Hello,

We sell smart-home products online and want to add a small robot that works an existing switch or button from a phone. Our buyers are tenants and owners of older appliances, who can't rewire or drill. We expect 100,000 a year at a middle price.

It sticks to a flat surface beside the switch. Set up for a push button and at rest, it should stay within 45 mm in every direction and 55 g with its battery. It needs 20 mm of travel at 12 mm/s, 8 N of everyday force both ways, and a rated push of 10 N. It must reach buttons from 2.5 mm above the mounting surface to 15 mm below it, and work rockers that stand up to 5 mm proud. It must also move round levers up to 5 mm thick that reach it from an adjoining face and lean up to 25 degrees.

It is for dry rooms at 0 to 40 °C, and talks Bluetooth Low Energy under European and North American radio rules. An ordinary shop battery should last half a year at ten operations a day, and be changed without tools or unsticking the robot. After a change it must not work the switch by itself, and it must stop when blocked. We want a manual control on the unit, and pairing that isn't started by accident.

Returns cost us more than anything else. The robot must survive a 1 m drop in its box, and whatever the customer fits must go in only the right way round. We want it white and plain, with no screws or wires in sight.

Our manufacturer is a plastics moulder with hand-assembly benches. They can mould only one material at a time, and have no automatic assembly.

Kind regards,
Product manager

# The design

**What the switches ask for**

The working force is 8 N both ways and the rated push is 10 N. I also size the drive parts for 20 N, which the motor could give at stall if its current limit failed. Buttons, rockers and levers need different ends, but the same 20 mm stroke. The wall sees the push as a pull on the adhesive, so the distance from the finger to the base matters as much as the force.

**A straight slider**

A swinging arm is the simplest drive. With a 15 mm arm, 20 mm of travel moves the tip sideways by 15 − √(15² − 10²) = 3.8 mm, which scrubs the button. A screw in line with the slider needs 25.5 mm of motor and 20 mm of stroke, 45.5 mm before any wall. I choose a slider in the front face, driven by rack and pinion.

The front is cut away below 12 mm, so that the slider works over the switch. The slider is 25.3 mm long. At its lower stop, after 20.6 mm, its top tooth is only 4.15 mm above the underside of the overhang, so the pinion's axis sits at 4.1 mm.

**Folding the drive**

A pinion on the motor's own shaft would be simpler. But with a centred slider 11.8 mm wide and a 3 mm rack at its edge, the motor's face is 2.9 mm off centre. Its terminals then reach 22.6 mm on the other side, beyond half of the 45 mm limit. An off-centre slider would load one corner of the adhesive.

So the motor lies across the body above and behind a slim pinion, with its face 8.8 mm off centre. A 35-tooth gear on its shaft turns the 12-tooth pinion at 9.4 mm centres, module 0.4. Two equal gears at that distance would stick out below the overhang.

**Force and speed**

The motor is a bought 3 V N20 gearmotor, 380:1, rated at 0.105 N m. On the gear's 7 mm pitch radius that is 0.105 / 0.007 = 15 N at the racks. The everyday 8 N needs 53% of it to get through, and 10 N needs 67%. I estimate a little over 70% with grease. At 17 rpm the slider moves at 17 × 2π × 7 / 60 = 12.5 mm/s.

The pinion is turned and hobbed steel, because its 2 mm journal carries the torque next to the motor gear. The motor gear is brass, which cuts cleanly and leaves the field of its sensor magnet alone. The push lifts the pinion against the carrier, so a screw stands just in front of each bearing.

**Keeping a short slider square**

At full stroke only 4.7 mm of the slider's flanges is still guided. The push acts 2.85 mm in front of the rack line, so 10 N gives 28.5 N mm, or at least 28.5 / 4.7 = 6 N at each end of the guide. Two racks, one near each side, keep the slider from skewing. It is moulded in acetal for low friction in the ABS guides. This is the least comfortable point of the mechanism, and a longer slider would make the body taller.

**Knowing where it is**

The motor gear turns 20.6 / 7 rad, or 169 degrees, between the slider's stops. Since that is less than one turn, a ring magnet on its hub and a Hall sensor on the main board give the slider's place as soon as a battery goes in. No homing run is needed that could press the switch. The controller limits the motor to 0.22 A, and cuts it when it is blocked.

**Battery and boards**

A coin cell can't supply 0.22 A. Two AAA cells are 44.5 mm long, which leaves 0.5 mm for both walls and the contacts, and they weigh about 12 g more. One CR2 lithium cell, 15.6 x 27 mm and 11 g, fits across the lower rear.

One operation takes 40 / 12 = 3.3 s at no more than 0.22 A, or 0.2 mAh. Ten a day for 183 days use 373 mAh of the 1,000. That leaves an average of 0.14 mA for radio and sleep.

The main board lies under the top with a ready-made Bluetooth module, the motor bridge and the switch of the manual button. A small second board behind the step wall holds the pairing switch and a lamp. Pairing sits there because a hand that reaches for the top can't touch it. Short plugged leads join the boards, motor and cell contacts, and none crosses the moving slider. The contacts are stamped spring steel, 0.2 mm thick. I estimate over 0.8 N on a short cell, still to be tested.

**Three ends on one key**

All fingers share an I-shaped key, 3 mm deep, that goes into the slider from the front. The I carries push and pull on its shoulders, and a small tongue clicks in behind. Two wards in the pocket keep out a key that is back to front.

- The straight finger has a silicone pad. Since only one material can be moulded at a time, the pad is a separate pressed part, stretched over the tip.
- The ring finger has a 6.2 mm bore, flared to both faces, for levers.
- The hinge finger carries a paddle taped to a rocker, so that it can pull as well as push.

**Holding on to the wall**

The base tape is acrylic foam, 21.2 x 34 mm, and runs right up to the step, where the push peels it. Its centre is 23.15 mm behind the finger. Taken as a full rectangle, its front edge sees 8/721 + 8 × 23.15/2,547 = 0.084 MPa at 8 N, and 0.105 MPa at 10 N. The rounded corners add a little. The usual design value for such tape under short loads is about 0.085 MPa, so 8 N just reaches it and 10 N is too much. To keep the load short, the controller holds a button down for 3 seconds at most, and then draws the finger back.

**A housing without visible screws**

Top and walls are one white ABS cup, with no seam between them. A chassis closes it from below and snaps into it with two barbs. The push passes from pinion to carrier, chassis and tape, and leaves these snaps unloaded. At this volume moulds with side slides are worth their price: they form the slider's slot, the door opening and the catch grooves in one shot. Walls are 1.3 to 1.4 mm with half a degree of draft.

**Assembly and service**

Nearly everything goes into the chassis from above, which suits hand benches:

1. Contacts, pairing key and key board drop into their slots.
2. Pinion and slider follow, greased.
3. The carrier shuts in all but the slider with three screws.
4. The motor, with a white film stuck on its front, slides in from the side and takes two screws; its gear and magnet are bonded on.
5. The main board takes two screws and three plugs.
6. The top button is heat-staked into the shell, which then snaps on.
7. Tape, cell, door and finger finish it.

The user pinches the rear door to change the cell, with the robot still on the wall.

**Check against the brief**

- Size: met at rest, within 45 mm. 37.7 mm wide at the rim, 39.4 mm front to back over the pad, 39.1 mm high on its tape. The rocker paddle reaches further forward.
- Mass: met, 48 g of the 55 g allowed, with cell and fingers.
- Travel: 20 mm on paper, to be tested. The stops are 20.6 mm apart, and the controller halts 0.3 mm short of each, which leaves 20.6 − 2 × 0.3 = 20 mm. Stops 20 mm apart would lose those 0.6 mm in use. To keep the slider off its stops, the sensor must keep to 0.3 mm, or 2.5 degrees of the motor gear; the button reach asks for more at the top.
- Speed: not shown. 12.5 mm/s on paper is only 4% above the need, so the motor's speed on a cold or part-used cell has to be worked out, and tested.
- Everyday push of 8 N: the motor gives enough on paper; to be tested at full stroke, where guide friction is highest.
- Rated push of 10 N: open, as the 67% it needs is too near my estimate of 70%. The friction at full stroke must be calculated before the test; a longer slider would lower it.
- Pull of 8 N: missed on stiff rockers. With the pin at the end of its slots, the paddle's 12 x 14.6 mm tape sees 8/175 + 8 × 4.4/350 = 0.15 MPa at its edge, so a stiff rocker may peel it. The hinge must move over the tape's middle, for 8/175 + 8 × 0.7/350 = 0.06 MPa; how the finger then folds has to be worked out.
- Hold of the base tape: missed at 10 N, with nothing in hand at 8 N. Body and tape must grow to the rear: 5 mm more gives 10/891 + 10 × 25.65/3,890 = 0.077 MPa, in a robot 44.4 mm long. That is then to be tested at 10 N.
- Button reach: met below; at the top only if the slider rests within 0.4 mm of its upper stop. Its set halts, 0.3 mm from the stops, put the pad 2.6 mm above the surface and 17.4 mm below. So at the top it may halt only 0.1 mm too low, or 0.8 degrees of the motor gear, which is to be tested. Tape and moulding tolerances can use that up, so the straight finger must be shortened; 0.5 mm less would still reach 16.9 mm below.
- Rockers 5 mm proud: met, with 5.8 mm under a level paddle.
- Levers: to be tested. At 25 degrees a 5 mm lever needs 5/cos 25° + tan 25° = 5.98 mm of the 6.2 mm bore, which leaves 0.22 mm. A 6 mm bore would leave 0.02 mm, which moulding tolerance can use up.
- Battery: ordinary shops sell the CR2; its life is to be tested against the 0.14 mA average.
- Battery change without tools or unsticking: met.
- No movement after a battery change, and stopping when blocked: provided for, to be tested with the firmware.
- Manual control and guarded pairing: met.
- What the customer fits goes in one way only: met for the fingers, by the wards, and for the door, by a rib; missed for the cell, which also goes in reversed. A transistor on the main board then blocks the current. Cells differ in length by more than their cap is high, so ribs can't keep out every reversed one: may it simply stay dead? The door would go on upside down too, but the rib inside its lower edge then strikes the carrier and holds it 2 mm out, so that it can't snap in.
- Dry rooms at 0 to 40 °C: materials suit; cold battery performance to be tested.
- Radio rules and the 1 m drop: to be tested.
- White, with no screws or wires in sight: met at rest. While the slider is down, its slot lies open and would show the motor, the board and leads. A white film 0.1 mm thick covers them; the slider's stop lug passes 0.48 mm in front of the motor, too close for a moulded screen. That the film's free top stays clear of the slider is to be tested. From straight in front the top of the steel pinion still shows, and at a steep slant the edge of the motor gear and of a screw head. The screw head needs a cover, unless the buyer lets it show during a push.
- One material per mould and hand assembly: met.
- Middle price at 100,000 a year: not costed; parts, moulds and bench hours have to be added up before release.

**What comes next**

The model that follows doesn't have the paddle's hinge over the middle of its tape yet, nor the longer base and the shorter finger. Those changes, and the buyer's answers on the cell and the screw head, must come before release.

design.py (build123d, millimetres) builds the pieces and their assembly, and ends with product, the parts list, where each made piece names the folder of its shop programs. Part 1 of 2:

FILE: design.py
"""Stick-on button pusher: an N20 gearmotor moves a slider 20 mm through a folded rack and pinion drive."""

from math import acos, cos, degrees, pi, radians, sin, tan

from build123d import *


# Heights in the housing count from the shell's rim, which the tape lifts off the floor.
# Shell
SIZE = 37
HEIGHT = 38.6
CORNER_R = 7.5
EDGE_R = 0.4
DRAFT = 0.5  # the walls lean in for the mould
WALL = 1.4
TOP_WALL = 1.3
CEILING_Z = HEIGHT - TOP_WALL
SEAM = 0.15
INNER_R = 0.4  # inside corners of the mouldings
STEP_Z = 12
STEP_FOOT_X = 4.4
STEP_LEAN = 2.5
CATCH_DEPTH = 0.5  # grooves for the barbs of chassis and door
CATCH_Z, CATCH_H, CATCH_PLAY = 3, 2, 0.1
SEAT_RIB_W, SEAT_RIB_H = 0.9, 1  # ribs on which the shell sits
FRONT_RIB_Y, FRONT_RIB_H, REAR_RIB_Y = 13.2, 1.4, 8

# Battery door
DOOR_Z0, DOOR_Z1 = 2.1, 19.6
DOOR_X = -11.5
DOOR_R = 2.5
TONGUE_W, TONGUE_T, TONGUE_TIP_X = 5, 1.2, -5
DOOR_BARB_X, DOOR_BARB = -6.7, 0.4
DOOR_STOP_X, DOOR_STOP_Y = -15, 6  # a rib at the lower edge, which strikes the carrier if the door is upside down
BARB = 0.45
WING_ROOM_Y = 15.6  # the carrier ends here, so that the wings can be pinched

# Top button and pairing key
BUTTON_D = 13.6
BUTTON_FLANGE_D, FLANGE_T = 15.2, 1
BUTTON_WALL, BUTTON_STEM_D = 1.3, 2.6
# The top button hangs on a spring arm, whose eye is heat-staked to a stud under the shell's top
ARM_W, EYE_Y, EYE_D = 2.2, 14.6, 3.8
STUD_D, STUD_HEAD_D, STUD_HEAD_H = 1.4, 2.4, 0.5
RELIEF_ANGLE = 60  # to each side of the rear, the button has no skirt, so that it can tip over the radio when pressed at its edge
BUTTON_PLAY = 0.3  # both buttons float this far outward, so that no tolerance holds a switch shut
PAIR_Y, PAIR_Z = -10.8, 7
PAIR_L, PAIR_W, PAIR_GAP = 9.6, 5.2, 0.25
PAIR_BAR_Y, PAIR_BAR_W, PAIR_BAR_L, PAIR_BAR_T = 3, 1.4, 7.2, 0.9  # bars that keep the key in
LAMP_D, LAMP_Z = 1, 6.5

# Gearing: 20 degree involute teeth, the shift of the pinion taken off the motor gear
MODULE = 0.4
PRESSURE_ANGLE = 20
PINION_TEETH, GEAR_TEETH, RACK_TEETH = 12, 35, 19
SHIFT = 0.3
BACKLASH, MOULDED_BACKLASH = 0.04, 0.08
PITCH = pi * MODULE
PINION_R, GEAR_R = MODULE * PINION_TEETH / 2, MODULE * GEAR_TEETH / 2
PINION_TIP_R = PINION_R + (1 + SHIFT) * MODULE

# Slider
STROKE = 20.6  # from stop to stop
HALT = 0.3  # the controller halts the slider so far short of each stop
SLIDER_W = 11.8
FACE_X = 18.6
SLOT_X, SLOT_Y = SIZE / 2 - WALL - INNER_R - 0.1, SLIDER_W / 2 + SEAM
SLIDER_BACK_X = 14.4
SLIDER_WALL = 2.4
GUIDE_Y, GUIDE_T, GUIDE_PLAY = 7.3, 1.5, 0.1  # flanges that run in the chassis
FRONT_PLAY, REAR_PLAY = 0.1, 0.06  # the guide stops the slider before the teeth bottom, and keeps their contact ratio at 1.2
RACK_W = 3  # one rack on each side wall keeps the slider square at full stroke
RACK_Y = SLIDER_W / 2 - RACK_W
RACK_LINE_X = SLIDER_BACK_X - 1.25 * MODULE
TOP_TOOTH_Z = CEILING_Z - 0.55
LUG_X, LUG_W, LUG_T = 13.3, 5, 1.3  # lower stop

# Finger key, shared by the three fingers
KEY_W, KEY_H, KEY_BAR, KEY_WAIST, KEY_R = 9, 6, 2, 4.2, 0.4
KEY_DEPTH = 3
KEY_GAP = 0.08
WARD_Y, WARD_H = 3, 1  # steps in the pocket's floor, which keep out a key that is turned back to front
# A tongue in the key's head passes through the slider and clicks in behind it
LATCH_W, LATCH_T, LATCH_SLIT, LATCH_ROOM, LATCH_TIP_X = 1.8, 0.9, 0.5, 0.7, 13.45
LATCH_BARB, LATCH_RAMP = 0.35, 60
FINGER_X = 16.75
STEM_D = 3.6
PAD_D, PAD_T, PAD_R, PAD_DROP = 7.6, 2, 0.6, 9.6
TIP_D, TIP_T, PAD_SOLE = 5.2, 0.9, 0.6  # the head inside the pad
RING_D, RING_BORE, RING_DROP = 9, 6.2, 7.5  # finger for toggle levers
RING_LAND, RING_FLARE = 1, 0.5  # its bore opens to both faces, so that a 5 mm lever can lean 25 degrees
HINGE_DROP = 2.3
BARREL_D, BARREL_L = 3.9, 7.4
PIN_D, PIN_L, PIN_PRESS = 1.2, 10, 0.05
PADDLE_L, PADDLE_W, PADDLE_T, PADDLE_HEEL = 13.4, 16, 1.4, 3
KNUCKLE_D, KNUCKLE_W, KNUCKLE_PLAY, KNUCKLE_R = 4.3, 1.7, 0.2, 0.4
KNUCKLE_SHIFT = 0.7  # the eyes are slots, in which the pin moves so far each way as a rocker tilts
KNUCKLE_Y = (BARREL_L + KNUCKLE_W) / 2 + KNUCKLE_PLAY
FOLDED, UNFOLDED = 108.5, 92.2  # the hinge finger meets the paddle's heel, and its face

# Drive
PINION_X, PINION_Z = RACK_LINE_X - PINION_R - SHIFT * MODULE, 16.1
JOURNAL_D, JOURNAL_PLAY, NECK_D, PINION_CHAMFER = 2, 0.12, 2.8, 0.3
TOOTH_BEVEL = 0.7  # the teeth that the motor gear drives are bevelled at their inner end, to pass the boss of the bearing's screw
BEARING_Y0, BEARING_Y1, BEARING_X1, END_PLAY = 8.5, 11.3, 13.35, 0.15
MOTOR_LEAN = 29  # the motor stands so many degrees back from straight above the pinion
MOTOR_X = PINION_X - (PINION_R + GEAR_R) * sin(radians(MOTOR_LEAN))
MOTOR_Z = PINION_Z + (PINION_R + GEAR_R) * cos(radians(MOTOR_LEAN))
MOTOR_FACE_Y = 8.8
# The encoder's ring magnet is bonded on the gear's hub. The gear turns 169 degrees over the stroke, so its angle tells the slider's place.
MAGNET_D, MAGNET_BORE, MAGNET_T, MAGNET_PLAY = 10, 6, 1.5, 0.05
GEAR_Y, GEAR_W = 11.9, 3
GEAR_HUB_D, GEAR_L = MAGNET_BORE - MAGNET_PLAY, GEAR_W + MAGNET_T
GEAR_PLAY, GEAR_CHAMFER = 0.02, 0.3  # the flat drives the gear, and retaining compound keeps it against the flat's shoulder
# N20 gearmotor: 12 x 10 section, 4 mm bush, two M1.6 holes 9 apart; its 3 mm D-shaft is ordered 7 long
MOTOR_W, MOTOR_H, GEARBOX_L, MOTOR_L = 12, 10, 9, 24
BUSH_D, BUSH_H, MOTOR_HOLES = 4, 0.7, 9
SHAFT_D, SHAFT_FLAT, SHAFT_L = 3, 2.5, 7
TERMINAL_X, TERMINAL_L = 4, 1.5
FILM_Y, FILM_T = (-14, 8.6), 0.1  # white film on the motor's front, seen through the slot when the slider is down
TROUGH_R, TROUGH_PLAY = PINION_TIP_R + 0.28, 0.25
PINION_Y0, PINION_Y1 = -BEARING_Y1 - 0.2, GEAR_Y + GEAR_W + 0.2
# The pinion from end to end: where each length begins and ends, and its diameter
PINION_STEPS = [
    (PINION_Y0, -BEARING_Y0 + END_PLAY, JOURNAL_D),
    (-BEARING_Y0 + END_PLAY, -SLIDER_W / 2 + 0.2, NECK_D),
    (-SLIDER_W / 2 + 0.2, -RACK_Y, 2 * PINION_TIP_R),
    (-RACK_Y, RACK_Y, NECK_D),
    (RACK_Y, SLIDER_W / 2 - 0.2, 2 * PINION_TIP_R),
    (SLIDER_W / 2 - 0.2, BEARING_Y0 - END_PLAY, NECK_D),
    (BEARING_Y0 - END_PLAY, BEARING_Y1 + 0.5, JOURNAL_D),
    (BEARING_Y1 + 0.5, PINION_Y1, 2 * PINION_TIP_R),
]

# Cell bay for a CR2 (IEC CR15H270, 15.6 x 27 at most)
CELL_D, CELL_L, CELL_X, CELL_Z = 15.6, 27, -8.7, 10.7
CRADLE_Y = 8
CONTACT_T, CONTACT_W, CONTACT_L, CONTACT_Y = 0.2, 10.9, 14.1, 14.95
# Each contact stands in a grooved block, between two posts that lead the cell in and bear the carrier
BAY_Y, POST_Y, POST_WALL, GROOVE_LIP, GROOVE_Z = 13.6, 15.2, 1.25, 1.2, 7.9
TAB_W, TAB_L, TAB_HOLE_D, TAB_HOLE_AT = 2.6, 20.6, 1, 19.4
LEAF_W, LEAF_NECK, LEAF_SLOT, LEAF_ROOT, LEAF_RUN, LEAF_TAIL = 4, 2.2, 0.4, 2.2, 8.4, 0.8
LEAF_RISE, LEAF_RETURN, LEAF_BEND_R = 8.5, 20, 0.8
LEAF_FREE = 9.5  # free, the leaf stands 1.4 further out, and still presses with over 0.8 N on a cell of 26
FLARE_L, FLARE_RUN, FLARE_ANGLE = 3.6, 2.25, 35  # ramps at both sides of the crown, on which the cell pushes the leaf back

# Chassis but for its step wall
FIT = 0.1
BASE_Z, CHASSIS_WALL = 0.5, 1.3
FLOOR_Z = BASE_Z + CHASSIS_WALL
LEDGE_Z = STEP_Z + CHASSIS_WALL
SPLIT_Z = PINION_Z
BAY_WALL_X = (-0.6, 0.65)
SIDE_WALL_X, SIDE_WALL_Y = -4.2, 16.15
BARB_X = (-3.5, 2.5)
RAIL_WALL, RAIL_TOP_Z, RAIL_LAND = 1.2, 25, 3
PEGS, PEG_D, PEG_H = [(6.2, 7.1), (6.2, -13.9)], 1.6, 1.2
SCREW_L, PILOT_D, PILOT_SPARE, CLEAR_D, BOSS_D = 5, 1.4, 0.6, 2, 3.6  # for thread-forming screws 1.7 x 5
CAP_SCREW_X, CAP_SCREW_Y, CAP_BOSS_Z = 15.3, 10.5, 17.2  # a screw just in front of each of the pinion's bearings
MID_SCREW = (2, 5.5)
LEAD_NOTCH_Y = -10.6

# Carrier
PLATE = 1.2
DECK_Z = 18.8
SPINE_X = (-2.2, -0.9)
TRAY_X1 = 7.9
MOTOR_SEAT_X = 0.2

# Boards
BOARD_X, BOARD_W, BOARD_T, BOARD_R, BOARD_Z = (-15.9, 12.6), 26, 1, 2, 31.7
BOARD_NOTCH_X, BOARD_NOTCH_Y = 2, GEAR_Y - 0.7  # the board stands back from the motor gear
BOARD_CORNERS = [(BOARD_X[1], -BOARD_W / 2), (BOARD_X[1], BOARD_NOTCH_Y), (BOARD_NOTCH_X + BOARD_W / 2 - BOARD_NOTCH_Y, BOARD_NOTCH_Y),
                 (BOARD_NOTCH_X, BOARD_W / 2), (BOARD_X[0], BOARD_W / 2), (BOARD_X[0], -BOARD_W / 2)]
BOARD_SCREWS = [(-9.6, 10.2), (-9.6, -10.2)]
BOARD_PEGS, BOARD_PEG_D, BOARD_PEG_HOLE = [(10.4, 9.35), (0, 9.35)], 0.9, 1.1
KEY_BOARD_Y, KEY_BOARD_H, KEY_BOARD_T, KEY_BOARD_X, KEY_BOARD_R = (-16, 3.2), 14, 0.8, 0.7, 0.8
KEY_LEADS_Y, KEY_LEADS_Z = (-14.8, -13.2, -11.6), 13.2
SWITCH_L, SWITCH_W, SWITCH_BODY, SWITCH_H, SWITCH_TRAVEL, PLUNGER_D = 4.2, 2.8, 1.4, 1.9, 0.25, 1.6  # C&K KMR2
SOCKET_DEPTH, SOCKET_H, SOCKET_Y, PLUG_OUT = 4.25, 2.9, 12.2, 1.8  # JST SH, 1 mm pitch, side entry
BATTERY_SOCKET_X, KEY_SOCKET_X, MOTOR_SOCKET_X = -4, -2.2, 7.5
TOP_SWITCH_X = 0.6
LEAD_D = 0.6

# Tapes
TAPE_X, TAPE_W, TAPE_T, TAPE_R = (-17, 4.2), 34, 1, 6  # the whole base, up to the step, where the push peels it
PADDLE_TAPE_T, PADDLE_TAPE_INSET, TAPE_CORNER_R = 0.5, 0.7, 1
LIFT = TAPE_T - BASE_Z

SPARE_PADDLE_AT, SPARE_RING_AT = (-10.5, 29.5), (-3.5, 43.5)

FROM_BASE = (Align.CENTER, Align.CENTER, Align.MIN)
FROM_TOP = (Align.CENTER, Align.CENTER, Align.MAX)
SIDES = (1, -1)
SLOPE = tan(radians(DRAFT))


def half(z, inset=0):
    """Half the width of the body at a height, so far inside its skin."""
    return SIZE / 2 + (HEIGHT - z) * SLOPE - inset


def step_x(z):
    """The outer face of the step wall at a height."""
    return STEP_FOOT_X + z * tan(radians(STEP_LEAN))


def plan(z, inset=0):
    """The body's outline at a height."""
    with BuildSketch(Plane.XY.offset(z)) as outline:
        RectangleRounded(2 * half(z, inset), 2 * half(z, inset), half(z, inset) - SIZE / 2 + CORNER_R)
    return outline.sketch


def patch(xs, ys, z):
    """A level rectangle between two x and two y."""
    with BuildSketch(Plane.XY.offset(z)) as outline:
        with Locations((sum(xs) / 2, sum(ys) / 2)):
            Rectangle(abs(xs[1] - xs[0]), abs(ys[1] - ys[0]))
    return outline.sketch


def disc(at, diameter, z):
    """A level circle."""
    with BuildSketch(Plane.XY.offset(z)) as outline:
        with Locations(at):
            Circle(diameter / 2)
    return outline.sketch


def figure(plane, points):
    """A polygon on a plane, drawn anticlockwise whichever way its corners are listed."""
    turning = sum(a[0] * b[1] - a[1] * b[0] for a, b in zip(points, points[1:] + points[:1]))
    with BuildSketch(plane) as outline:
        with BuildLine():
            Polyline(*(points if turning > 0 else points[::-1]), close=True)
        make_face()
    return outline.sketch


def step_outline(inset=0):
    """What the step takes from the body, seen from the side."""
    corner = STEP_Z + inset
    return figure(Plane.XZ, [(step_x(-1) - inset, -1), (SIZE, -1), (SIZE, corner), (step_x(corner) - inset, corner)])


def door_outline(inset=0):
    """The door's opening seen from the side; it widens to the rear for the mould's slide."""
    front, spread = DOOR_X - inset, SIZE * SLOPE
    low, high = DOOR_Z0 + inset, DOOR_Z1 - inset
    with BuildSketch(Plane.XZ) as outline:
        with BuildLine():
            Polyline((front, low), (front, high), (front - SIZE, high + spread), (front - SIZE, low - spread), close=True)
        make_face()
        fillet(outline.vertices().group_by(Axis.X)[-1], DOOR_R - inset)
    return outline.sketch


def catch_sections(side, reach=0):
    """Both ends of the groove in which a barb of the chassis catches; it tapers for the mould's slide."""
    ends = []
    for x in (BARB_X[1] + 0.5, DOOR_X - DOOR_R - 1):
        grow = (BARB_X[1] + 0.5 - x) * SLOPE
        inner, outer = half(CATCH_Z, WALL) - 0.2 - reach, half(CATCH_Z, WALL) + CATCH_DEPTH - 0.1 + grow
        low, high = CATCH_Z - CATCH_PLAY - grow, CATCH_Z + CATCH_H + grow
        ends.append(figure(Plane.YZ.offset(x), [(side * inner, low), (side * outer, low), (side * outer, high), (side * inner, high)]))
    return ends


def key_outline(plane, gap=0):
    """The I-shaped pocket, or with a gap all round the key that goes into it."""
    wide, waist = KEY_W / 2 - gap, KEY_WAIST / 2 - gap
    foot, head = KEY_BAR - gap, KEY_H - KEY_BAR + gap
    right = [(wide, 0), (wide, foot), (waist, foot), (waist, head), (wide, head), (wide, KEY_H - gap)]
    with BuildSketch(plane) as outline:
        with BuildLine():
            Polyline(*right, *[(-y, z) for y, z in reversed(right)], close=True)
        make_face()
        fillet(outline.vertices().filter_by(lambda corner: corner.Y > 1), KEY_R)
    return outline.sketch


def gear_outline(teeth, shift, backlash):
    """Involute spur teeth, one of them on +x."""
    pitch_r, pressure = MODULE * teeth / 2, radians(PRESSURE_ANGLE)
    base_r, root_r, tip_r = pitch_r * cos(pressure), pitch_r + (shift - 1.25) * MODULE, pitch_r + (shift + 1) * MODULE
    thickness = MODULE * (pi / 2 + 2 * shift * tan(pressure)) - backlash
    start_r = max(base_r, root_r)

    def flank(radius, tooth, hand):
        roll = acos(min(base_r / radius, 1))
        angle = 2 * pi * tooth / teeth + hand * (thickness / (2 * pitch_r) + tan(pressure) - pressure - tan(roll) + roll)
        return radius * cos(angle), radius * sin(angle)

    with BuildSketch() as outline:
        with BuildLine():
            for tooth in range(teeth):
                for hand in SIDES:
                    ThreePointArc(*[flank(r, tooth, hand) for r in (start_r, (2 * start_r + tip_r) / 3, tip_r)])
                    if root_r < start_r:
                        Line(flank(root_r, tooth, hand), flank(start_r, tooth, hand))
                RadiusArc(flank(tip_r, tooth, -1), flank(tip_r, tooth, 1), -tip_r)
                RadiusArc(flank(root_r, tooth, 1), flank(root_r, tooth + 1, -1), -root_r)
        make_face()
    return outline.sketch


def shaft_outline(play):
    """The hole for the motor's 3 mm D-shaft."""
    with BuildSketch() as outline:
        Circle((SHAFT_D + play) / 2)
        with Locations((SHAFT_FLAT - SHAFT_D / 2 + play / 2, 0)):
            Rectangle(SHAFT_D, SHAFT_D, align=(Align.MIN, Align.CENTER), mode=Mode.SUBTRACT)
    return outline.sketch


def make_skin(inset=0):
    """The whole body as one solid, from which shell, door and chassis are cut."""
    with BuildPart() as skin:
        extrude(plan(0, inset), HEIGHT, taper=DRAFT)
        if not inset:
            fillet(skin.edges().group_by(Axis.Z)[-1], EDGE_R)
    return skin.part


def make_pilot(at, top, grip):
    """The cored hole, with its lead-in, for a thread-forming screw that clamps a thickness."""
    depth = SCREW_L - grip + PILOT_SPARE
    with BuildPart() as pilot:
        with Locations((*at, top)):
            Cone(PILOT_D / 2 - depth * SLOPE, PILOT_D / 2, depth, align=FROM_TOP)
            Cone(PILOT_D / 2 - 0.1, PILOT_D / 2 + 0.25, 0.35, align=FROM_TOP)
    return pilot.part


def contact_post(side, way, lip=0):
    """The post at one edge of a cell contact, chamfered to lead the cell in; its lip reaches over that edge."""
    inner, outer = CONTACT_W / 2 + FIT - lip, CONTACT_W / 2 + FIT + POST_WALL
    corners = [(inner, BAY_Y), (outer - 0.4, BAY_Y), (outer, BAY_Y + 0.4), (outer, POST_Y), (inner, POST_Y)]
    return figure(Plane.XY.offset(FLOOR_Z), [(CELL_X + way * x, side * y) for x, y in corners])


def cap_outline(side, rear, inner, z):
    """Boss or lug round a bearing's screw."""
    with BuildSketch(Plane.XY.offset(z)) as outline:
        with Locations((CAP_SCREW_X, side * CAP_SCREW_Y)):
            Circle(BOSS_D / 2)
        with Locations(((rear + CAP_SCREW_X + BOSS_D / 2) / 2, side * (inner + CAP_SCREW_Y) / 2)):
            Rectangle(CAP_SCREW_X + BOSS_D / 2 - rear, CAP_SCREW_Y - inner)
    return outline.sketch


def make_shell(staked=True):
    skin = make_skin()
    with BuildPart() as shell:
        add(skin)
        extrude(plan(0, WALL), CEILING_Z, taper=DRAFT, mode=Mode.SUBTRACT)
        fillet(shell.edges().filter_by_position(Axis.Z, CEILING_Z - 0.01, CEILING_Z + 0.01), INNER_R)
        # Ribs that sit on the chassis in front and on the carrier behind
        for side in SIDES:
            for way, y, height, foot in ((1, FRONT_RIB_Y, FRONT_RIB_H, LEDGE_Z), (-1, REAR_RIB_Y, SEAT_RIB_H, DECK_Z + PLATE)):
                root = half(CEILING_Z, WALL)
                rib = patch((way * (root - height), way * (root + 0.5)), (side * y - SEAT_RIB_W / 2 - 0.1, side * y + SEAT_RIB_W / 2 + 0.1), CEILING_Z)
                extrude(rib, CEILING_Z - foot, dir=(0, 0, -1), taper=DRAFT)
        # Seat and stud for the top button's eye
        eye, eye_z = (0, EYE_Y), CEILING_Z - BUTTON_PLAY - FLANGE_T
        extrude(disc(eye, EYE_D, CEILING_Z), -BUTTON_PLAY)
        extrude(disc(eye, STUD_D, CEILING_Z), eye_z - CEILING_Z)
        extrude(disc(eye, STUD_HEAD_D if staked else STUD_D, eye_z), -STUD_HEAD_H * (1 if staked else (STUD_HEAD_D / STUD_D) ** 2))
        # Step, door opening, slider slot and button hole
        extrude(step_outline(), SIZE, both=True, mode=Mode.SUBTRACT)
        extrude(door_outline(), SIZE, both=True, mode=Mode.SUBTRACT)
        extrude(patch((SLOT_X, SIZE), (-SLOT_Y, SLOT_Y), 0), CEILING_Z + SEAM, mode=Mode.SUBTRACT)
        extrude(disc((0, 0), BUTTON_D + 2 * SEAM, CEILING_Z), TOP_WALL, mode=Mode.SUBTRACT)
        extrude(disc((0, 0), BUTTON_D + 2 * SEAM + 0.4, CEILING_Z), 0.3, taper=45, mode=Mode.SUBTRACT)
        for side in SIDES:
            loft(catch_sections(side), mode=Mode.SUBTRACT)
            # Upright groove for the door's barb
            inner = half(0, WALL)
            notch = figure(Plane.XY, [(DOOR_BARB_X - 0.2, side * (inner - 0.3)), (DOOR_BARB_X - 0.2, side * (inner + CATCH_DEPTH)),
                                      (TONGUE_TIP_X + 0.3, side * (inner + CATCH_DEPTH)), (TONGUE_TIP_X + 0.3, side * (inner - 0.3))])
            extrude(notch, CELL_Z + TONGUE_W / 2 + 0.4, dir=(0, 0, 1), taper=DRAFT, mode=Mode.SUBTRACT)
    return shell.part


def make_door():
    skin = make_skin()
    outer = half(CELL_Z, WALL) - FIT / 2
    root_x = DOOR_X - DOOR_R
    with BuildPart() as door:
        add(skin)
        extrude(plan(0, WALL), HEIGHT, taper=DRAFT, mode=Mode.SUBTRACT)
        # Rib that keeps the door from going on upside down; the outline trims it flush with the lower edge
        extrude(patch((-half(DOOR_Z0, WALL / 2), DOOR_STOP_X), (-DOOR_STOP_Y, DOOR_STOP_Y), DOOR_Z0), SEAM + SEAT_RIB_W)
        extrude(door_outline(SEAM), SIZE, both=True, mode=Mode.INTERSECT)
        for side in SIDES:
            # Tongue that passes inside the shell, with a barb that lets go when the wings are pinched
            root = figure(Plane.YZ.offset(root_x - 0.6), [(side * (outer - TONGUE_T), CELL_Z - TONGUE_W / 2), (side * outer, CELL_Z - TONGUE_W / 2),
                                                          (side * outer, CELL_Z + TONGUE_W / 2), (side * (outer - TONGUE_T), CELL_Z + TONGUE_W / 2)])
            extrude(root, TONGUE_TIP_X - root_x + 0.6, dir=(1, 0, 0), taper=DRAFT)
            barb = figure(Plane.XY.offset(CELL_Z), [(DOOR_BARB_X, side * (outer - 0.2)), (DOOR_BARB_X, side * (outer + DOOR_BARB)),
                                                    (DOOR_BARB_X + 0.4, side * (outer + DOOR_BARB)), (TONGUE_TIP_X, side * (outer - 0.2))])
            extrude(barb, TONGUE_W / 2 - 0.3, both=True)
            # Rib that keeps the cell in its cradle
            rib_y = (side * CRADLE_Y - SEAT_RIB_W / 2, side * CRADLE_Y + SEAT_RIB_W / 2)
            extrude(patch((-half(CELL_Z, WALL / 2), CELL_X - CELL_D / 2 - 0.2), rib_y, CELL_Z), TONGUE_W, both=True)
    return door.part


def make_chassis():
    envelope = make_skin(WALL + FIT)
    wide = (-SIZE / 2, SIZE / 2)
    groove_x = (SLIDER_BACK_X - REAR_PLAY, SLIDER_BACK_X + GUIDE_T + FRONT_PLAY)
    pinion_axis = Plane((PINION_X, 0, PINION_Z), x_dir=(1, 0, 0), z_dir=(0, 1, 0))
    with BuildPart() as chassis:
        # Base, step wall and the ledge under the overhang, with troughs under the pinion's teeth
        extrude(patch(wide, wide, BASE_Z), CHASSIS_WALL)
        extrude(step_outline(CHASSIS_WALL), SIZE / 2, both=True)
        with Locations(pinion_axis):
            for start, end, diameter in PINION_STEPS:
                if diameter > NECK_D:
                    with Locations((0, 0, (start + end) / 2)):
                        Cylinder(TROUGH_R, end - start + 2 * TROUGH_PLAY, mode=Mode.SUBTRACT)
        # Front wall of the cell bay, notched for the key board's leads, and the side walls
        extrude(patch(BAY_WALL_X, wide, FLOOR_Z), SPLIT_Z - FLOOR_Z, taper=DRAFT)
        extrude(patch((-2, 2), (-SIZE / 2, LEAD_NOTCH_Y), KEY_LEADS_Z - 1), 5, taper=-DRAFT, mode=Mode.SUBTRACT)
        for side in SIDES:
            extrude(patch((SIDE_WALL_X, STEP_FOOT_X), (side * SIDE_WALL_Y, side * SIZE / 2), FLOOR_Z), KEY_LEADS_Z - 1 - FLOOR_Z, taper=DRAFT)
            # Cradle rib
            extrude(patch((CELL_X - CELL_D / 3, 0), (side * CRADLE_Y - 0.55, side * CRADLE_Y + 0.55), FLOOR_Z), CELL_Z - 2 - FLOOR_Z, taper=DRAFT)
        with BuildSketch(Plane.XZ):
            with Locations((CELL_X - CELL_D / 2, CELL_Z + 0.05)):
                SlotCenterToCenter(CELL_D, CELL_D + 0.2)
        extrude(amount=CELL_L / 2, both=True, mode=Mode.SUBTRACT)
        for side in SIDES:
            # Posts, lips and backing wall of the contact, and the groove between them with its lead-in
            for way in SIDES:
                extrude(contact_post(side, way), SPLIT_Z - FLOOR_Z, taper=DRAFT)
                extrude(contact_post(side, way, GROOVE_LIP), GROOVE_Z - FLOOR_Z, taper=DRAFT)
            along = (CELL_X - CONTACT_W / 2 - FIT, CELL_X + CONTACT_W / 2 + FIT)
            extrude(patch((along[0] - POST_WALL, along[1] + POST_WALL), (side * CONTACT_Y, side * (SIDE_WALL_Y + 0.2)), FLOOR_Z), GROOVE_Z - FLOOR_Z, taper=DRAFT)
            groove = (side * (CONTACT_Y - CONTACT_T - FIT), side * CONTACT_Y)
            extrude(patch(along, groove, FLOOR_Z), GROOVE_Z - FLOOR_Z, taper=-DRAFT, mode=Mode.SUBTRACT)
            extrude(patch((along[0] + 0.3, along[1] - 0.3), groove, GROOVE_Z - 0.6), 0.6, taper=-25, mode=Mode.SUBTRACT)
            # Guide rail and lower half of the pinion's bearing
            extrude(patch((groove_x[0] - RAIL_WALL - 0.1, groove_x[1] + RAIL_WALL), (side * SLOT_Y, side * (GUIDE_Y + GUIDE_PLAY + RAIL_WALL + 0.05)), LEDGE_Z), RAIL_TOP_Z - LEDGE_Z, taper=DRAFT)
            extrude(patch((step_x(LEDGE_Z) - 1, CAP_SCREW_X), (side * BEARING_Y0, side * BEARING_Y1), LEDGE_Z), SPLIT_Z - LEDGE_Z)
            # Boss for the screw that shuts the bearing; it braces the rail's foot too
            extrude(cap_outline(side, CAP_SCREW_X - BOSS_D / 2, BEARING_Y0 - 0.3, LEDGE_Z), CAP_BOSS_Z - LEDGE_Z, taper=DRAFT)
            add(make_pilot((CAP_SCREW_X, side * CAP_SCREW_Y), CAP_BOSS_Z, DECK_Z - CAP_BOSS_Z), mode=Mode.SUBTRACT)
        # Kerbs in front of the key board
        for y in (PAIR_Y, KEY_BOARD_Y[1] - 1.8):
            extrude(patch((KEY_BOARD_X + KEY_BOARD_T + FIT, STEP_FOOT_X - 0.5), (y - PLATE / 2, y + PLATE / 2), FLOOR_Z), 1.4)
        # Middle boss, and pegs that locate the carrier
        mid_y = (KEY_BOARD_Y[1] + 2 * FIT, 2 * MID_SCREW[1] - KEY_BOARD_Y[1] - 2 * FIT)
        extrude(patch((0, STEP_FOOT_X - 0.1), mid_y, FLOOR_Z), SPLIT_Z - FLOOR_Z, taper=DRAFT)
        extrude(patch((BAY_WALL_X[1], step_x(0) - CHASSIS_WALL), (mid_y[0] + PLATE, mid_y[1] - PLATE), BASE_Z), SPLIT_Z - SCREW_L - PLATE - BASE_Z, taper=DRAFT, mode=Mode.SUBTRACT)
        add(make_pilot(MID_SCREW, SPLIT_Z, PLATE), mode=Mode.SUBTRACT)
        for at in PEGS:
            extrude(disc(at, PEG_D + 1.4, LEDGE_Z), SPLIT_Z - LEDGE_Z)
            extrude(disc(at, PEG_D, SPLIT_Z), PEG_H + 0.3)
            chamfer(chassis.edges(Select.LAST).group_by(Axis.Z)[-1], 0.3)
        # Trim to the inside of the shell and to the base, and take out the step
        add(envelope, mode=Mode.INTERSECT)
        extrude(patch(wide, wide, BASE_Z), -1, mode=Mode.SUBTRACT)
        extrude(step_outline(), SIZE, both=True, mode=Mode.SUBTRACT)
        # Way of the slider: face, flanges, racks and the finger's tongue
        extrude(patch((LATCH_TIP_X - 0.45, FACE_X), (-LATCH_W / 2 - 0.35, LATCH_W / 2 + 0.35), STEP_Z), CHASSIS_WALL, mode=Mode.SUBTRACT)
        extrude(patch((groove_x[0], SIZE), (-SLOT_Y, SLOT_Y), STEP_Z), CHASSIS_WALL, mode=Mode.SUBTRACT)
        groove_y = (-GUIDE_Y - GUIDE_PLAY, GUIDE_Y + GUIDE_PLAY)
        extrude(patch(groove_x, groove_y, STEP_Z), RAIL_LAND, mode=Mode.SUBTRACT)
        extrude(patch(groove_x, groove_y, STEP_Z + RAIL_LAND), RAIL_TOP_Z - STEP_Z - RAIL_LAND, taper=-DRAFT, mode=Mode.SUBTRACT)
        for side in SIDES:
            extrude(patch((RACK_LINE_X - MODULE - 0.4, FACE_X), (side * SLOT_Y, side * (RACK_Y - 0.3)), STEP_Z), CHASSIS_WALL, mode=Mode.SUBTRACT)
        # Bearing seats
        with Locations(pinion_axis):
            Cylinder((JOURNAL_D + JOURNAL_PLAY) / 2, 2 * BEARING_Y1 + 1, mode=Mode.SUBTRACT)
        # Pairing key and lamp
        with BuildSketch(Plane.YZ.offset(step_x(0) - CHASSIS_WALL)):
            with Locations((PAIR_Y, PAIR_Z)):
                SlotOverall(PAIR_L + 2 * PAIR_GAP, PAIR_W + 2 * PAIR_GAP)
            with Locations((0, LAMP_Z)):
                Circle(LAMP_D / 2)
        extrude(amount=2 * CHASSIS_WALL, mode=Mode.SUBTRACT)
        # Barbs that catch in the shell
        for side in SIDES:
            root = half(CATCH_Z, WALL + FIT)
            barb = [(root - 0.3, CATCH_Z), (root + BARB, CATCH_Z), (root + BARB, CATCH_Z + 0.4), (root - 0.3, CATCH_Z + CATCH_H + 0.3)]
            extrude(figure(Plane.YZ.offset(BARB_X[0]), [(side * y, z) for y, z in barb]), BARB_X[1] - BARB_X[0], dir=(1, 0, 0))
    return chassis.part


def make_carrier():
    envelope = make_skin(WALL + 2 * FIT)
    wide = (-SIZE / 2, SIZE / 2)
    tray_top, deck_top = SPLIT_Z + PLATE, DECK_Z + PLATE
    with BuildPart() as carrier:
        # Roof of the cell bay, tray under the motor, and the spine between them
        extrude(patch((-SIZE / 2, SPINE_X[1]), wide, DECK_Z), PLATE)
        extrude(patch((SPINE_X[0], SPINE_X[1] - 0.3), wide, SPLIT_Z), DECK_Z - SPLIT_Z)
        extrude(patch((SPINE_X[0] + 0.3, SPINE_X[1] + 0.1), wide, SPLIT_Z), deck_top - SPLIT_Z, taper=2 * DRAFT)
        extrude(patch((SPINE_X[0], TRAY_X1), (-SIZE / 2, BEARING_Y1), SPLIT_Z), PLATE)
        # The spine bears the board under its switch, and runs on to the shell to keep the cell's leads off the gear
        extrude(patch(SPINE_X, (LEAD_NOTCH_Y, SIZE / 2), deck_top), BOARD_Z - deck_top, taper=DRAFT)
        # Upper halves of the pinion's bearings; the far one is the motor's saddle too
        extrude(patch((SPINE_X[1], BEARING_X1), (-BEARING_Y1, -MOTOR_FACE_Y), SPLIT_Z), MOTOR_Z - MOTOR_H / 2 - FIT - SPLIT_Z)
        extrude(patch((SPINE_X[1], BEARING_X1), (MOTOR_FACE_Y, BEARING_Y1), SPLIT_Z), DECK_Z - SPLIT_Z)
        # Motor plate, square on the motor's side
        rise = BOARD_Z - DECK_Z
        extrude(patch((SPINE_X[0] + 0.2, BEARING_X1), (MOTOR_FACE_Y - 1, MOTOR_FACE_Y + PLATE + (MOTOR_Z - DECK_Z) * SLOPE), DECK_Z), rise, taper=DRAFT)
        extrude(patch((MOTOR_SEAT_X, SIZE / 2), (MOTOR_FACE_Y - 2, MOTOR_FACE_Y), DECK_Z), rise, mode=Mode.SUBTRACT)
        extrude(patch((SPINE_X[1], MOTOR_SEAT_X), (MOTOR_FACE_Y - 1, MOTOR_FACE_Y), tray_top), DECK_Z - tray_top)
        with Locations(Plane((MOTOR_X, MOTOR_FACE_Y, MOTOR_Z), x_dir=(1, 0, 0), z_dir=(0, -1, 0))):
            CounterSinkHole(BUSH_D / 2 + 0.03, BUSH_D / 2 + 0.33, 2)
            with GridLocations(MOTOR_HOLES, 0, 2, 1):
                Hole(0.95, 2)
        with Locations(Plane((PINION_X, 0, PINION_Z), x_dir=(1, 0, 0), z_dir=(0, 1, 0))):
            Cylinder((JOURNAL_D + JOURNAL_PLAY) / 2, 2 * BEARING_Y1 + 1, mode=Mode.SUBTRACT)
        for side in SIDES:
            # Lug for the screw that shuts the bearing
            extrude(cap_outline(side, BEARING_X1 - 0.5, MOTOR_FACE_Y, CAP_BOSS_Z), DECK_Z - CAP_BOSS_Z)
            extrude(patch((BEARING_X1, PINION_X + TROUGH_R), (side * MOTOR_FACE_Y, side * BEARING_Y1), CAP_BOSS_Z), DECK_Z - CAP_BOSS_Z)
            extrude(disc((CAP_SCREW_X, side * CAP_SCREW_Y), CLEAR_D, CAP_BOSS_Z), DECK_Z - CAP_BOSS_Z, mode=Mode.SUBTRACT)
            # Foot that keeps the contact down, a wide notch for the tab, and room for the door's wing
            extrude(patch((CELL_X - CONTACT_W / 2 - 0.9, SPINE_X[0]), (side * (CONTACT_Y - 1), side * (CONTACT_Y + 0.4)), SPLIT_Z), DECK_Z - SPLIT_Z)
            extrude(patch((CELL_X - TAB_W / 2 - 0.9, CELL_X + TAB_W / 2 + 0.9), (side * (CONTACT_Y - 1), side * SIZE), SPLIT_Z), DECK_Z - SPLIT_Z, mode=Mode.SUBTRACT)
            extrude(patch((CELL_X - TAB_W / 2 - 0.6, CELL_X + TAB_W / 2 + 0.6), (side * (CONTACT_Y - 1), side * SIZE), DECK_Z), PLATE, mode=Mode.SUBTRACT)
            extrude(patch((-SIZE, CELL_X), (side * WING_ROOM_Y, side * SIZE), DECK_Z), PLATE, mode=Mode.SUBTRACT)
        # Notch for the key board's leads, and the rib that holds its upper edge
        extrude(patch((SPINE_X[0], 0.2), (-SIZE / 2, LEAD_NOTCH_Y - 0.3), SPLIT_Z), deck_top - SPLIT_Z, mode=Mode.SUBTRACT)
        keeper_x = KEY_BOARD_X + KEY_BOARD_T + FIT
        extrude(patch((keeper_x, keeper_x + PLATE), (LEAD_NOTCH_Y + 1, 1), SPLIT_Z), -1.2)
        # Posts and pegs for the main board
        for at in BOARD_SCREWS:
            extrude(disc(at, BOSS_D + 0.4, deck_top), BOARD_Z - deck_top, taper=DRAFT)
            extrude(disc(at, CLEAR_D, DECK_Z), BOARD_Z - SCREW_L - PLATE - DECK_Z, taper=DRAFT, mode=Mode.SUBTRACT)
            add(make_pilot(at, BOARD_Z, BOARD_T), mode=Mode.SUBTRACT)
        for at in BOARD_PEGS:
            extrude(disc(at, BOARD_PEG_D, BOARD_Z), BOARD_T, taper=3)
        # Hole for the middle screw; a round hole and a slot for the pegs of the chassis
        with BuildSketch(Plane.XY.offset(SPLIT_Z)):
            with Locations(MID_SCREW):
                Circle(CLEAR_D / 2)
            with Locations(PEGS[0]):
                Circle((PEG_D + FIT) / 2)
            with Locations(PEGS[1]):
                SlotOverall(PEG_D + 0.6, PEG_D + FIT, rotation=90)
        extrude(amount=tray_top - SPLIT_Z, mode=Mode.SUBTRACT)
        add(envelope, mode=Mode.INTERSECT)
    return carrier.part


def rack_gap():
    """The space between two teeth of a rack, with its fully rounded root."""
    pressure = radians(PRESSURE_ANGLE)
    mouth_x = RACK_LINE_X - 1.1 * MODULE
    mouth, root = (PITCH / 4 + MOULDED_BACKLASH / 2 + (RACK_LINE_X - x) * tan(pressure) for x in (mouth_x, SLIDER_BACK_X))
    with BuildSketch() as gap:
        with BuildLine():
            Polyline((SLIDER_BACK_X, root), (mouth_x, mouth), (mouth_x, -mouth), (SLIDER_BACK_X, -root))
            ThreePointArc((SLIDER_BACK_X, -root), (SLIDER_BACK_X + root * (1 - sin(pressure)) / cos(pressure), 0), (SLIDER_BACK_X, root))
        make_face()
    return gap.sketch


def make_slider():
    gap = rack_gap()
    length = CEILING_Z - STEP_Z
    sides = (-SLIDER_W / 2, SLIDER_W / 2)
    channel_z, lug_z = STEP_Z + KEY_H + SLIDER_WALL, LEDGE_Z + STROKE
    low_tooth_z, tip_x = TOP_TOOTH_Z - (RACK_TEETH - 1) * PITCH, RACK_LINE_X - MODULE
    root, tip = (PITCH / 4 - MOULDED_BACKLASH / 2 + (x - RACK_LINE_X) * tan(radians(PRESSURE_ANGLE)) for x in (SLIDER_BACK_X, tip_x))
    with BuildPart() as slider:
        extrude(patch((SLIDER_BACK_X, FACE_X), sides, STEP_Z), length)
        # Guide flanges, led in at their lower ends
        flange = [(GUIDE_Y - 0.4, STEP_Z), (GUIDE_Y, STEP_Z + 0.7), (GUIDE_Y, CEILING_Z)]
        extrude(figure(Plane.YZ.offset(SLIDER_BACK_X), flange + [(-y, z) for y, z in reversed(flange)]), GUIDE_T, dir=(1, 0, 0))
        # Channel between the racks, crossed by a web that carries the stop lug
        for low, high in ((channel_z, lug_z), (lug_z + LUG_T, CEILING_Z - 0.9)):
            extrude(patch((SLIDER_BACK_X, FACE_X - SLIDER_WALL), (-RACK_Y, RACK_Y), low), high - low, mode=Mode.SUBTRACT)
            fillet(slider.edges(Select.LAST).filter_by_position(Axis.X, SLIDER_BACK_X + 0.1, FACE_X), INNER_R)
        extrude(patch((LUG_X, SLIDER_BACK_X), (-LUG_W / 2, LUG_W / 2), lug_z), LUG_T)
        # Racks
        bar = [(SLIDER_BACK_X, low_tooth_z - root), (SLIDER_BACK_X, TOP_TOOTH_Z + root), (tip_x, TOP_TOOTH_Z + tip), (tip_x, low_tooth_z - tip)]
        for side in SIDES:
            outer = Plane.XZ.offset(-side * SLIDER_W / 2)
            extrude(figure(outer, bar), RACK_W, dir=(0, -side, 0))
            with BuildSketch(outer):
                with Locations(*[(0, low_tooth_z + (k + 0.5) * PITCH) for k in range(RACK_TEETH - 1)]):
                    add(gap)
            extrude(amount=RACK_W + 0.2, dir=(0, -side, 0), mode=Mode.SUBTRACT)
        # Pocket for the finger's key with its two wards, and the window for its tongue
        extrude(key_outline(Plane((FACE_X, 0, STEP_Z), x_dir=(0, 1, 0), z_dir=(1, 0, 0))), -KEY_DEPTH, mode=Mode.SUBTRACT)
        for side in SIDES:
            extrude(patch((FACE_X - KEY_DEPTH, FACE_X - KEY_DEPTH + WARD_H), (side * WARD_Y, side * KEY_W / 2), STEP_Z + KEY_H), -KEY_BAR)
        window = patch((SLIDER_BACK_X, FACE_X - KEY_DEPTH), (-LATCH_W / 2 - 0.25, LATCH_W / 2 + 0.25), STEP_Z + KEY_H)
        extrude(window, -KEY_GAP - LATCH_T - LATCH_ROOM - 0.1, mode=Mode.SUBTRACT)
    return slider.part


def make_pinion():
    teeth = gear_outline(PINION_TEETH, SHIFT, BACKLASH)
    contour = [(diameter / 2, z) for start, end, diameter in PINION_STEPS for z in (start, end)]
    ends = [(JOURNAL_D / 2 - PINION_CHAMFER, PINION_Y0), (JOURNAL_D / 2, PINION_Y0 + PINION_CHAMFER),
            (PINION_TIP_R, PINION_Y1 - PINION_CHAMFER), (PINION_TIP_R - PINION_CHAMFER, PINION_Y1)]
    bevel = [(PINION_TIP_R - TOOTH_BEVEL, PINION_STEPS[-1][0]), (PINION_TIP_R, PINION_STEPS[-1][0] + TOOTH_BEVEL)]
    with BuildPart() as pinion:
        revolve(figure(Plane.XZ, [(0, PINION_Y0), *ends[:2], *contour[1:-2], *bevel, *ends[2:], (0, PINION_Y1)]), Axis.Z)
        extrude(Plane.XY.offset(PINION_Y0 - 1) * teeth, PINION_Y1 - PINION_Y0 + 2, mode=Mode.INTERSECT)
    return pinion.part


def make_motor_gear():
    teeth = gear_outline(GEAR_TEETH, -SHIFT, BACKLASH)
    with BuildPart() as gear:
        extrude(teeth, GEAR_W)
        Cylinder(GEAR_HUB_D / 2, GEAR_L, align=FROM_BASE)
        chamfer(gear.edges().group_by(Axis.Z)[-1], GEAR_CHAMFER)
        extrude(shaft_outline(GEAR_PLAY), GEAR_L, mode=Mode.SUBTRACT)
        Cone(SHAFT_D / 2 + GEAR_CHAMFER, 0, SHAFT_D / 2 + GEAR_CHAMFER, align=FROM_BASE, mode=Mode.SUBTRACT)
    return gear.part


def button_relief(z):
    """The sector of the top button's skirt that is left out."""
    rear, spread = -BUTTON_FLANGE_D, tan(radians(RELIEF_ANGLE))
    return figure(Plane.XY.offset(z), [(x, side * x * spread) for x, side in ((-BUTTON_STEM_D, 1), (rear, 1), (rear, -1), (-BUTTON_STEM_D, -1))])


def make_button():
    flange_z, stem_z = -TOP_WALL - BUTTON_PLAY - FLANGE_T, BOARD_Z + BOARD_T + SWITCH_H - HEIGHT
    with BuildPart() as button:
        Cylinder(BUTTON_D / 2, TOP_WALL + BUTTON_PLAY, align=FROM_TOP)
        fillet(button.edges().group_by(Axis.Z)[-1], 0.15)
        extrude(disc((0, 0), BUTTON_FLANGE_D, flange_z), FLANGE_T)
        extrude(disc((0, 0), BUTTON_D - 2 * BUTTON_WALL, flange_z), -flange_z - BUTTON_WALL, taper=2, mode=Mode.SUBTRACT)
        extrude(disc((0, 0), BUTTON_STEM_D, -BUTTON_WALL), -BUTTON_WALL - stem_z, dir=(0, 0, -1), taper=2)
        fillet(button.edges().filter_by_position(Axis.Z, -BUTTON_WALL - 0.01, -BUTTON_WALL + 0.01), INNER_R)
        extrude(button_relief(flange_z), FLANGE_T, dir=(0, 0, 1), mode=Mode.SUBTRACT)
        # Spring arm and eye
        with BuildSketch(Plane.XY.offset(flange_z)):
            with Locations((0, EYE_Y)):
                Rectangle(ARM_W, EYE_Y - BUTTON_D / 2, align=(Align.CENTER, Align.MAX))
                Circle(EYE_D / 2)
                Circle((STUD_D + FIT) / 2, mode=Mode.SUBTRACT)
        extrude(amount=FLANGE_T)
    return button.part


def make_pairing_key():
    with BuildPart() as key:
        with BuildSketch():
            SlotOverall(PAIR_L, PAIR_W)
        extrude(amount=-CHASSIS_WALL)
        fillet(key.edges().group_by(Axis.Z)[-1], 0.15)
        with BuildSketch(Plane.XY.offset(-CHASSIS_WALL)):
            with GridLocations(2 * PAIR_BAR_Y, 0, 2, 1):
                Rectangle(PAIR_BAR_W, PAIR_BAR_L)
            SlotOverall(PAIR_L, PAIR_W, mode=Mode.INTERSECT)
        extrude(amount=-BUTTON_PLAY)
        with BuildSketch(Plane.XY.offset(-CHASSIS_WALL - BUTTON_PLAY)):
            with GridLocations(2 * PAIR_BAR_Y, 0, 2, 1):
                RectangleRounded(PAIR_BAR_W, PAIR_BAR_L, 0.4)
        extrude(amount=-PAIR_BAR_T)
    return key.part


def latch_ramp():
    """Foot and crest of the ramp that lies against the slider's back, from the finger's axis."""
    run = 1 / tan(radians(LATCH_RAMP))
    return SLIDER_BACK_X - FINGER_X + KEY_GAP * run, SLIDER_BACK_X - FINGER_X - LATCH_BARB * run


def make_key():
    """The key of every finger; the origin is on the finger's axis, under the key."""
    with BuildPart() as key:
        extrude(key_outline(Plane.YZ.offset(FACE_X - FINGER_X), KEY_GAP), -KEY_DEPTH)
        back = key.faces().sort_by(Axis.X)[0]
        chamfer(back.edges().filter_by(lambda edge: edge.center().Z > 0.1), 0.3)
        front = key.faces().sort_by(Axis.X)[-1]
        chamfer(front.edges().filter_by(lambda edge: edge.center().Z > 0.1), 0.1)
        # Notches in the back of its head for the slider's wards
        rear = FACE_X - FINGER_X - KEY_DEPTH
        for side in SIDES:
            extrude(patch((rear, rear + WARD_H + FIT), (side * (WARD_Y - 2 * FIT), side * KEY_W), KEY_H), -KEY_BAR, mode=Mode.SUBTRACT)
        # The tongue, freed by a slit at each side and a gap under it
        top, root, tip = KEY_H - KEY_GAP, FACE_X - FINGER_X - LATCH_T, LATCH_TIP_X - FINGER_X
        extrude(patch((tip, root), (-LATCH_W / 2 - LATCH_SLIT, LATCH_W / 2 + LATCH_SLIT), top), -LATCH_T - LATCH_ROOM, mode=Mode.SUBTRACT)
        foot, crest = latch_ramp()
        tongue = [(root, top), (foot, top), (crest, KEY_H + LATCH_BARB), (crest - 0.1, KEY_H + LATCH_BARB), (tip, top - 0.05), (tip, top - LATCH_T), (root, top - LATCH_T)]
        extrude(figure(Plane.XZ, tongue), LATCH_W / 2, both=True)
    return key.part


def make_straight_finger():
    key = make_key()
    with BuildPart() as finger:
        extrude(disc((0, 0), TIP_D, PAD_SOLE - PAD_DROP), TIP_T)
        fillet(finger.edges().filter_by(GeomType.CIRCLE), 0.25)
        Cylinder(STEM_D / 2, PAD_DROP - PAD_SOLE, align=FROM_TOP)
        add(key)
    return finger.part


def make_pad():
    with BuildPart() as pad:
        Cylinder(PAD_D / 2, PAD_T, align=FROM_BASE)
        fillet(pad.edges().filter_by(GeomType.CIRCLE), PAD_R)
        extrude(disc((0, 0), TIP_D - 0.1, PAD_SOLE), TIP_T, mode=Mode.SUBTRACT)
        extrude(disc((0, 0), STEM_D - 0.1, PAD_SOLE), PAD_T, mode=Mode.SUBTRACT)
    return pad.part

def make_ring_finger():
    key = make_key()
    back = Plane.YZ.offset(FACE_X - FINGER_X - KEY_DEPTH)
    with BuildPart() as finger:
        with BuildSketch(back) as eye:
            Rectangle(STEM_D, RING_DROP, align=(Align.CENTER, Align.MAX))
            with Locations((0, -RING_DROP)):
                Circle(RING_D / 2)
                Circle(RING_BORE / 2, mode=Mode.SUBTRACT)
            fillet(eye.vertices().filter_by(lambda corner: -RING_DROP + RING_BORE / 2 < corner.Y < -1), 1.2)
        extrude(amount=KEY_DEPTH)
        for x, way in ((back.origin.X, 1), (back.origin.X + KEY_DEPTH, -1)):
            with Locations(Plane((x, 0, -RING_DROP), z_dir=(way, 0, 0))):
                Cone(RING_BORE / 2 + RING_FLARE, RING_BORE / 2, (KEY_DEPTH - RING_LAND) / 2, align=FROM_BASE, mode=Mode.SUBTRACT)
        add(key)
    return finger.part


def make_hinge_finger():
    key = make_key()
    with BuildPart() as finger:
        extrude(patch((FACE_X - FINGER_X - KEY_DEPTH, BARREL_D / 2 - 0.3), (-STEM_D / 2, STEM_D / 2), -HINGE_DROP), HINGE_DROP)
        with Locations(Plane.XZ.shift_origin((0, 0, -HINGE_DROP))):
            Cylinder(BARREL_D / 2, BARREL_L)
            fillet(finger.edges().filter_by(lambda edge: abs(edge.center().Y) > BARREL_L / 2 - 0.01), KNUCKLE_R)
            Cylinder((PIN_D - PIN_PRESS) / 2, BARREL_L, mode=Mode.SUBTRACT)
        chamfer(finger.edges().filter_by(GeomType.CIRCLE).filter_by(lambda edge: edge.radius < PIN_D / 2), 0.25)
        add(key)
    return finger.part


def make_paddle():
    with BuildPart() as paddle:
        # Knuckles, rounded on their outer faces
        with Locations(*[Plane.XZ.offset(side * KNUCKLE_Y) for side in SIDES]):
            Cylinder(KNUCKLE_D / 2, KNUCKLE_W)
        fillet(paddle.edges().filter_by(lambda edge: abs(edge.center().Y) > KNUCKLE_Y + KNUCKLE_R), KNUCKLE_R)
        for side in SIDES:
            foot = (side * (KNUCKLE_Y - KNUCKLE_W / 2), side * (KNUCKLE_Y + KNUCKLE_W / 2))
            extrude(patch((-0.3 * KNUCKLE_D, 0.3 * KNUCKLE_D), foot, -KNUCKLE_D / 4), -KNUCKLE_D / 4 - 0.1)
        with BuildSketch(Plane.XZ):
            SlotCenterToCenter(2 * KNUCKLE_SHIFT - KNUCKLE_PLAY, PIN_D + KNUCKLE_PLAY)
        extrude(amount=PADDLE_W / 2, both=True, mode=Mode.SUBTRACT)
        # Plate
        with BuildSketch(Plane.XY.offset(-KNUCKLE_D / 2)):
            with Locations((PADDLE_L / 2 - PADDLE_HEEL, 0)):
                RectangleRounded(PADDLE_L, PADDLE_W, 0.8)
        extrude(amount=-PADDLE_T)
        fillet(paddle.faces().filter_by(Plane.XY).group_by(Axis.Z)[1][0].outer_wire().edges(), 0.25)
    return paddle.part


def bend_length(angle):
    """What a bend of the contact takes of its strip."""
    return radians(angle) * (LEAF_BEND_R + CONTACT_T / 2)


def leaf_outline(gap=0):
    """One side of the contact's leaf before it is bent, from root to tip; with a gap, that of the window round it."""
    crown = LEAF_ROOT + bend_length(LEAF_RISE) + LEAF_RUN
    low, high, tip = crown - FLARE_L - 0.2 - gap, crown - 0.2 + gap, crown + bend_length(LEAF_RETURN) + LEAF_TAIL + gap
    root, neck, wide = LEAF_W / 2 + gap, LEAF_NECK / 2 + gap, LEAF_NECK / 2 + bend_length(FLARE_ANGLE) + FLARE_RUN + gap
    return [(LEAF_ROOT - LEAF_SLOT, root), (LEAF_ROOT + LEAF_SLOT, root), (low, neck), (low, wide), (high, wide), (high, neck), (tip, neck)]


def make_contact():
    middle_r = LEAF_BEND_R + CONTACT_T / 2
    window, leaf = leaf_outline(LEAF_SLOT), leaf_outline()
    shank = leaf[:3] + [(CONTACT_L, LEAF_NECK / 2)]
    with BuildPart() as contact:
        # The leaf rises to its crown, and falls away behind it; it tapers to its neck
        with BuildLine(Plane.XZ) as spine:
            root = Line((LEAF_ROOT - LEAF_SLOT, CONTACT_T / 2), (LEAF_ROOT, CONTACT_T / 2))
            knee = JernArc(root @ 1, root % 1, middle_r, LEAF_RISE)
            run = PolarLine(knee @ 1, LEAF_RUN, LEAF_RISE)
            crown = JernArc(run @ 1, run % 1, middle_r, -LEAF_RETURN)
            PolarLine(crown @ 1, LEAF_TAIL, LEAF_RISE - LEAF_RETURN)
        with BuildSketch(Plane.YZ.offset(LEAF_ROOT - LEAF_SLOT)):
            Rectangle(LEAF_W, CONTACT_T, align=(Align.CENTER, Align.MIN))
        sweep(path=spine.wire())
        extrude(figure(Plane.XY, shank + [(x, -y) for x, y in reversed(shank)]), LEAF_W, both=True, mode=Mode.INTERSECT)
        # Flares
        lean, start = radians(LEAF_RISE), LEAF_RUN - FLARE_L - 0.2
        origin = (LEAF_ROOT + middle_r * sin(lean) + start * cos(lean), 0, CONTACT_T / 2 + middle_r * (1 - cos(lean)) + start * sin(lean))
        with BuildSketch(Plane(origin, x_dir=(0, 1, 0), z_dir=(cos(lean), 0, sin(lean)))):
            with BuildLine():
                flat = Line((0, 0), (LEAF_NECK / 2, 0))
                bend = JernArc(flat @ 1, flat % 1, middle_r, -FLARE_ANGLE)
                PolarLine(bend @ 1, FLARE_RUN, -FLARE_ANGLE)
            trace(line_width=CONTACT_T)
            mirror(about=Plane.YZ)
        extrude(amount=FLARE_L)
        # Plate with its window and solder tab
        with BuildSketch() as blank:
            Rectangle(CONTACT_L, CONTACT_W, align=(Align.MIN, Align.CENTER))
            Rectangle(TAB_L, TAB_W, align=(Align.MIN, Align.CENTER))
            fillet(blank.vertices(), 0.2)
            Polygon(*[(x, -y) for x, y in window], *reversed(window), align=None, mode=Mode.SUBTRACT)
            with Locations((TAB_HOLE_AT, 0)):
                Circle(TAB_HOLE_D / 2, mode=Mode.SUBTRACT)
        extrude(amount=CONTACT_T)
    return contact.part


def make_main_board():
    with BuildPart() as board:
        with BuildSketch() as outline:
            Polygon(*BOARD_CORNERS, align=None)
            fillet(outline.vertices(), BOARD_R)
            with Locations(*BOARD_SCREWS):
                Circle(CLEAR_D / 2, mode=Mode.SUBTRACT)
            with Locations(*BOARD_PEGS):
                Circle(BOARD_PEG_HOLE / 2, mode=Mode.SUBTRACT)
        extrude(amount=BOARD_T)
    return board.part


def make_key_board():
    """Its x runs across the body and its y up, both as in the housing."""
    with BuildPart() as board:
        with BuildSketch():
            with Locations((sum(KEY_BOARD_Y) / 2, FLOOR_Z + KEY_BOARD_H / 2)):
                RectangleRounded(KEY_BOARD_Y[1] - KEY_BOARD_Y[0], KEY_BOARD_H, KEY_BOARD_R)
        extrude(amount=KEY_BOARD_T)
    return board.part


def make_base_tape():
    with BuildPart() as tape:
        with BuildSketch() as outline:
            with Locations((sum(TAPE_X) / 2, 0)):
                Rectangle(TAPE_X[1] - TAPE_X[0], TAPE_W)
            fillet(outline.vertices().group_by(Axis.X)[0], TAPE_R)
            fillet(outline.vertices().group_by(Axis.X)[-1], TAPE_CORNER_R)
        extrude(amount=TAPE_T)
    return tape.part


def make_paddle_tape():
    with BuildPart() as tape:
        with BuildSketch():
            RectangleRounded(PADDLE_L - 2 * PADDLE_TAPE_INSET, PADDLE_W - 2 * PADDLE_TAPE_INSET, TAPE_CORNER_R)
        extrude(amount=PADDLE_TAPE_T)
    return tape.part


# Bought parts


def make_gearmotor():
    with BuildPart() as motor:
        # Can with two flats, end boss and terminals
        with BuildSketch(Plane.XY.offset(-GEARBOX_L)):
            Circle(MOTOR_W / 2)
            Rectangle(MOTOR_W, MOTOR_H, mode=Mode.INTERSECT)
        extrude(amount=GEARBOX_L - MOTOR_L)
        extrude(disc((0, 0), 5, -MOTOR_L), -1)
        with Locations((TERMINAL_X, 0, -MOTOR_L), (-TERMINAL_X, 0, -MOTOR_L)):
            Box(0.3, 1.5, TERMINAL_L, align=FROM_TOP)
        # Gearbox: three plates on two pillars, with the wheels between them
        for z, thickness in ((0, 2.2), (-4.8, 0.6), (0.8 - GEARBOX_L, 0.8)):
            with BuildSketch(Plane.XY.offset(z)):
                RectangleRounded(MOTOR_W, MOTOR_H, 0.6)
            extrude(amount=-thickness)
        with Locations((4.6, 3.6), (-4.6, -3.6)):
            Cylinder(1.1, GEARBOX_L, align=FROM_TOP)
        with Locations((0, 0, -2), (-2.6, 1.8, -5), (2.6, -1.8, -5)):
            Cylinder(2.9, 3.3, align=FROM_TOP)
        Cylinder(BUSH_D / 2, BUSH_H, align=FROM_BASE)
        extrude(disc((0, 0), SHAFT_D + 0.04, -2), 2 + BUSH_H, mode=Mode.SUBTRACT)
        with GridLocations(MOTOR_HOLES, 0, 2, 1):
            Cylinder(0.8, 2.2, align=FROM_TOP, mode=Mode.SUBTRACT)
    return motor.part


def make_gearmotor_shaft():
    with BuildPart() as shaft:
        extrude(disc((0, 0), SHAFT_D, -2), 2 + SHAFT_L)
        chamfer(shaft.edges().group_by(Axis.Z)[-1], 0.2)
        extrude(patch((SHAFT_FLAT - SHAFT_D / 2, SHAFT_D), (-SHAFT_D, SHAFT_D), GEAR_Y + GEAR_CHAMFER - MOTOR_FACE_Y), SHAFT_L, mode=Mode.SUBTRACT)
    return shaft.part
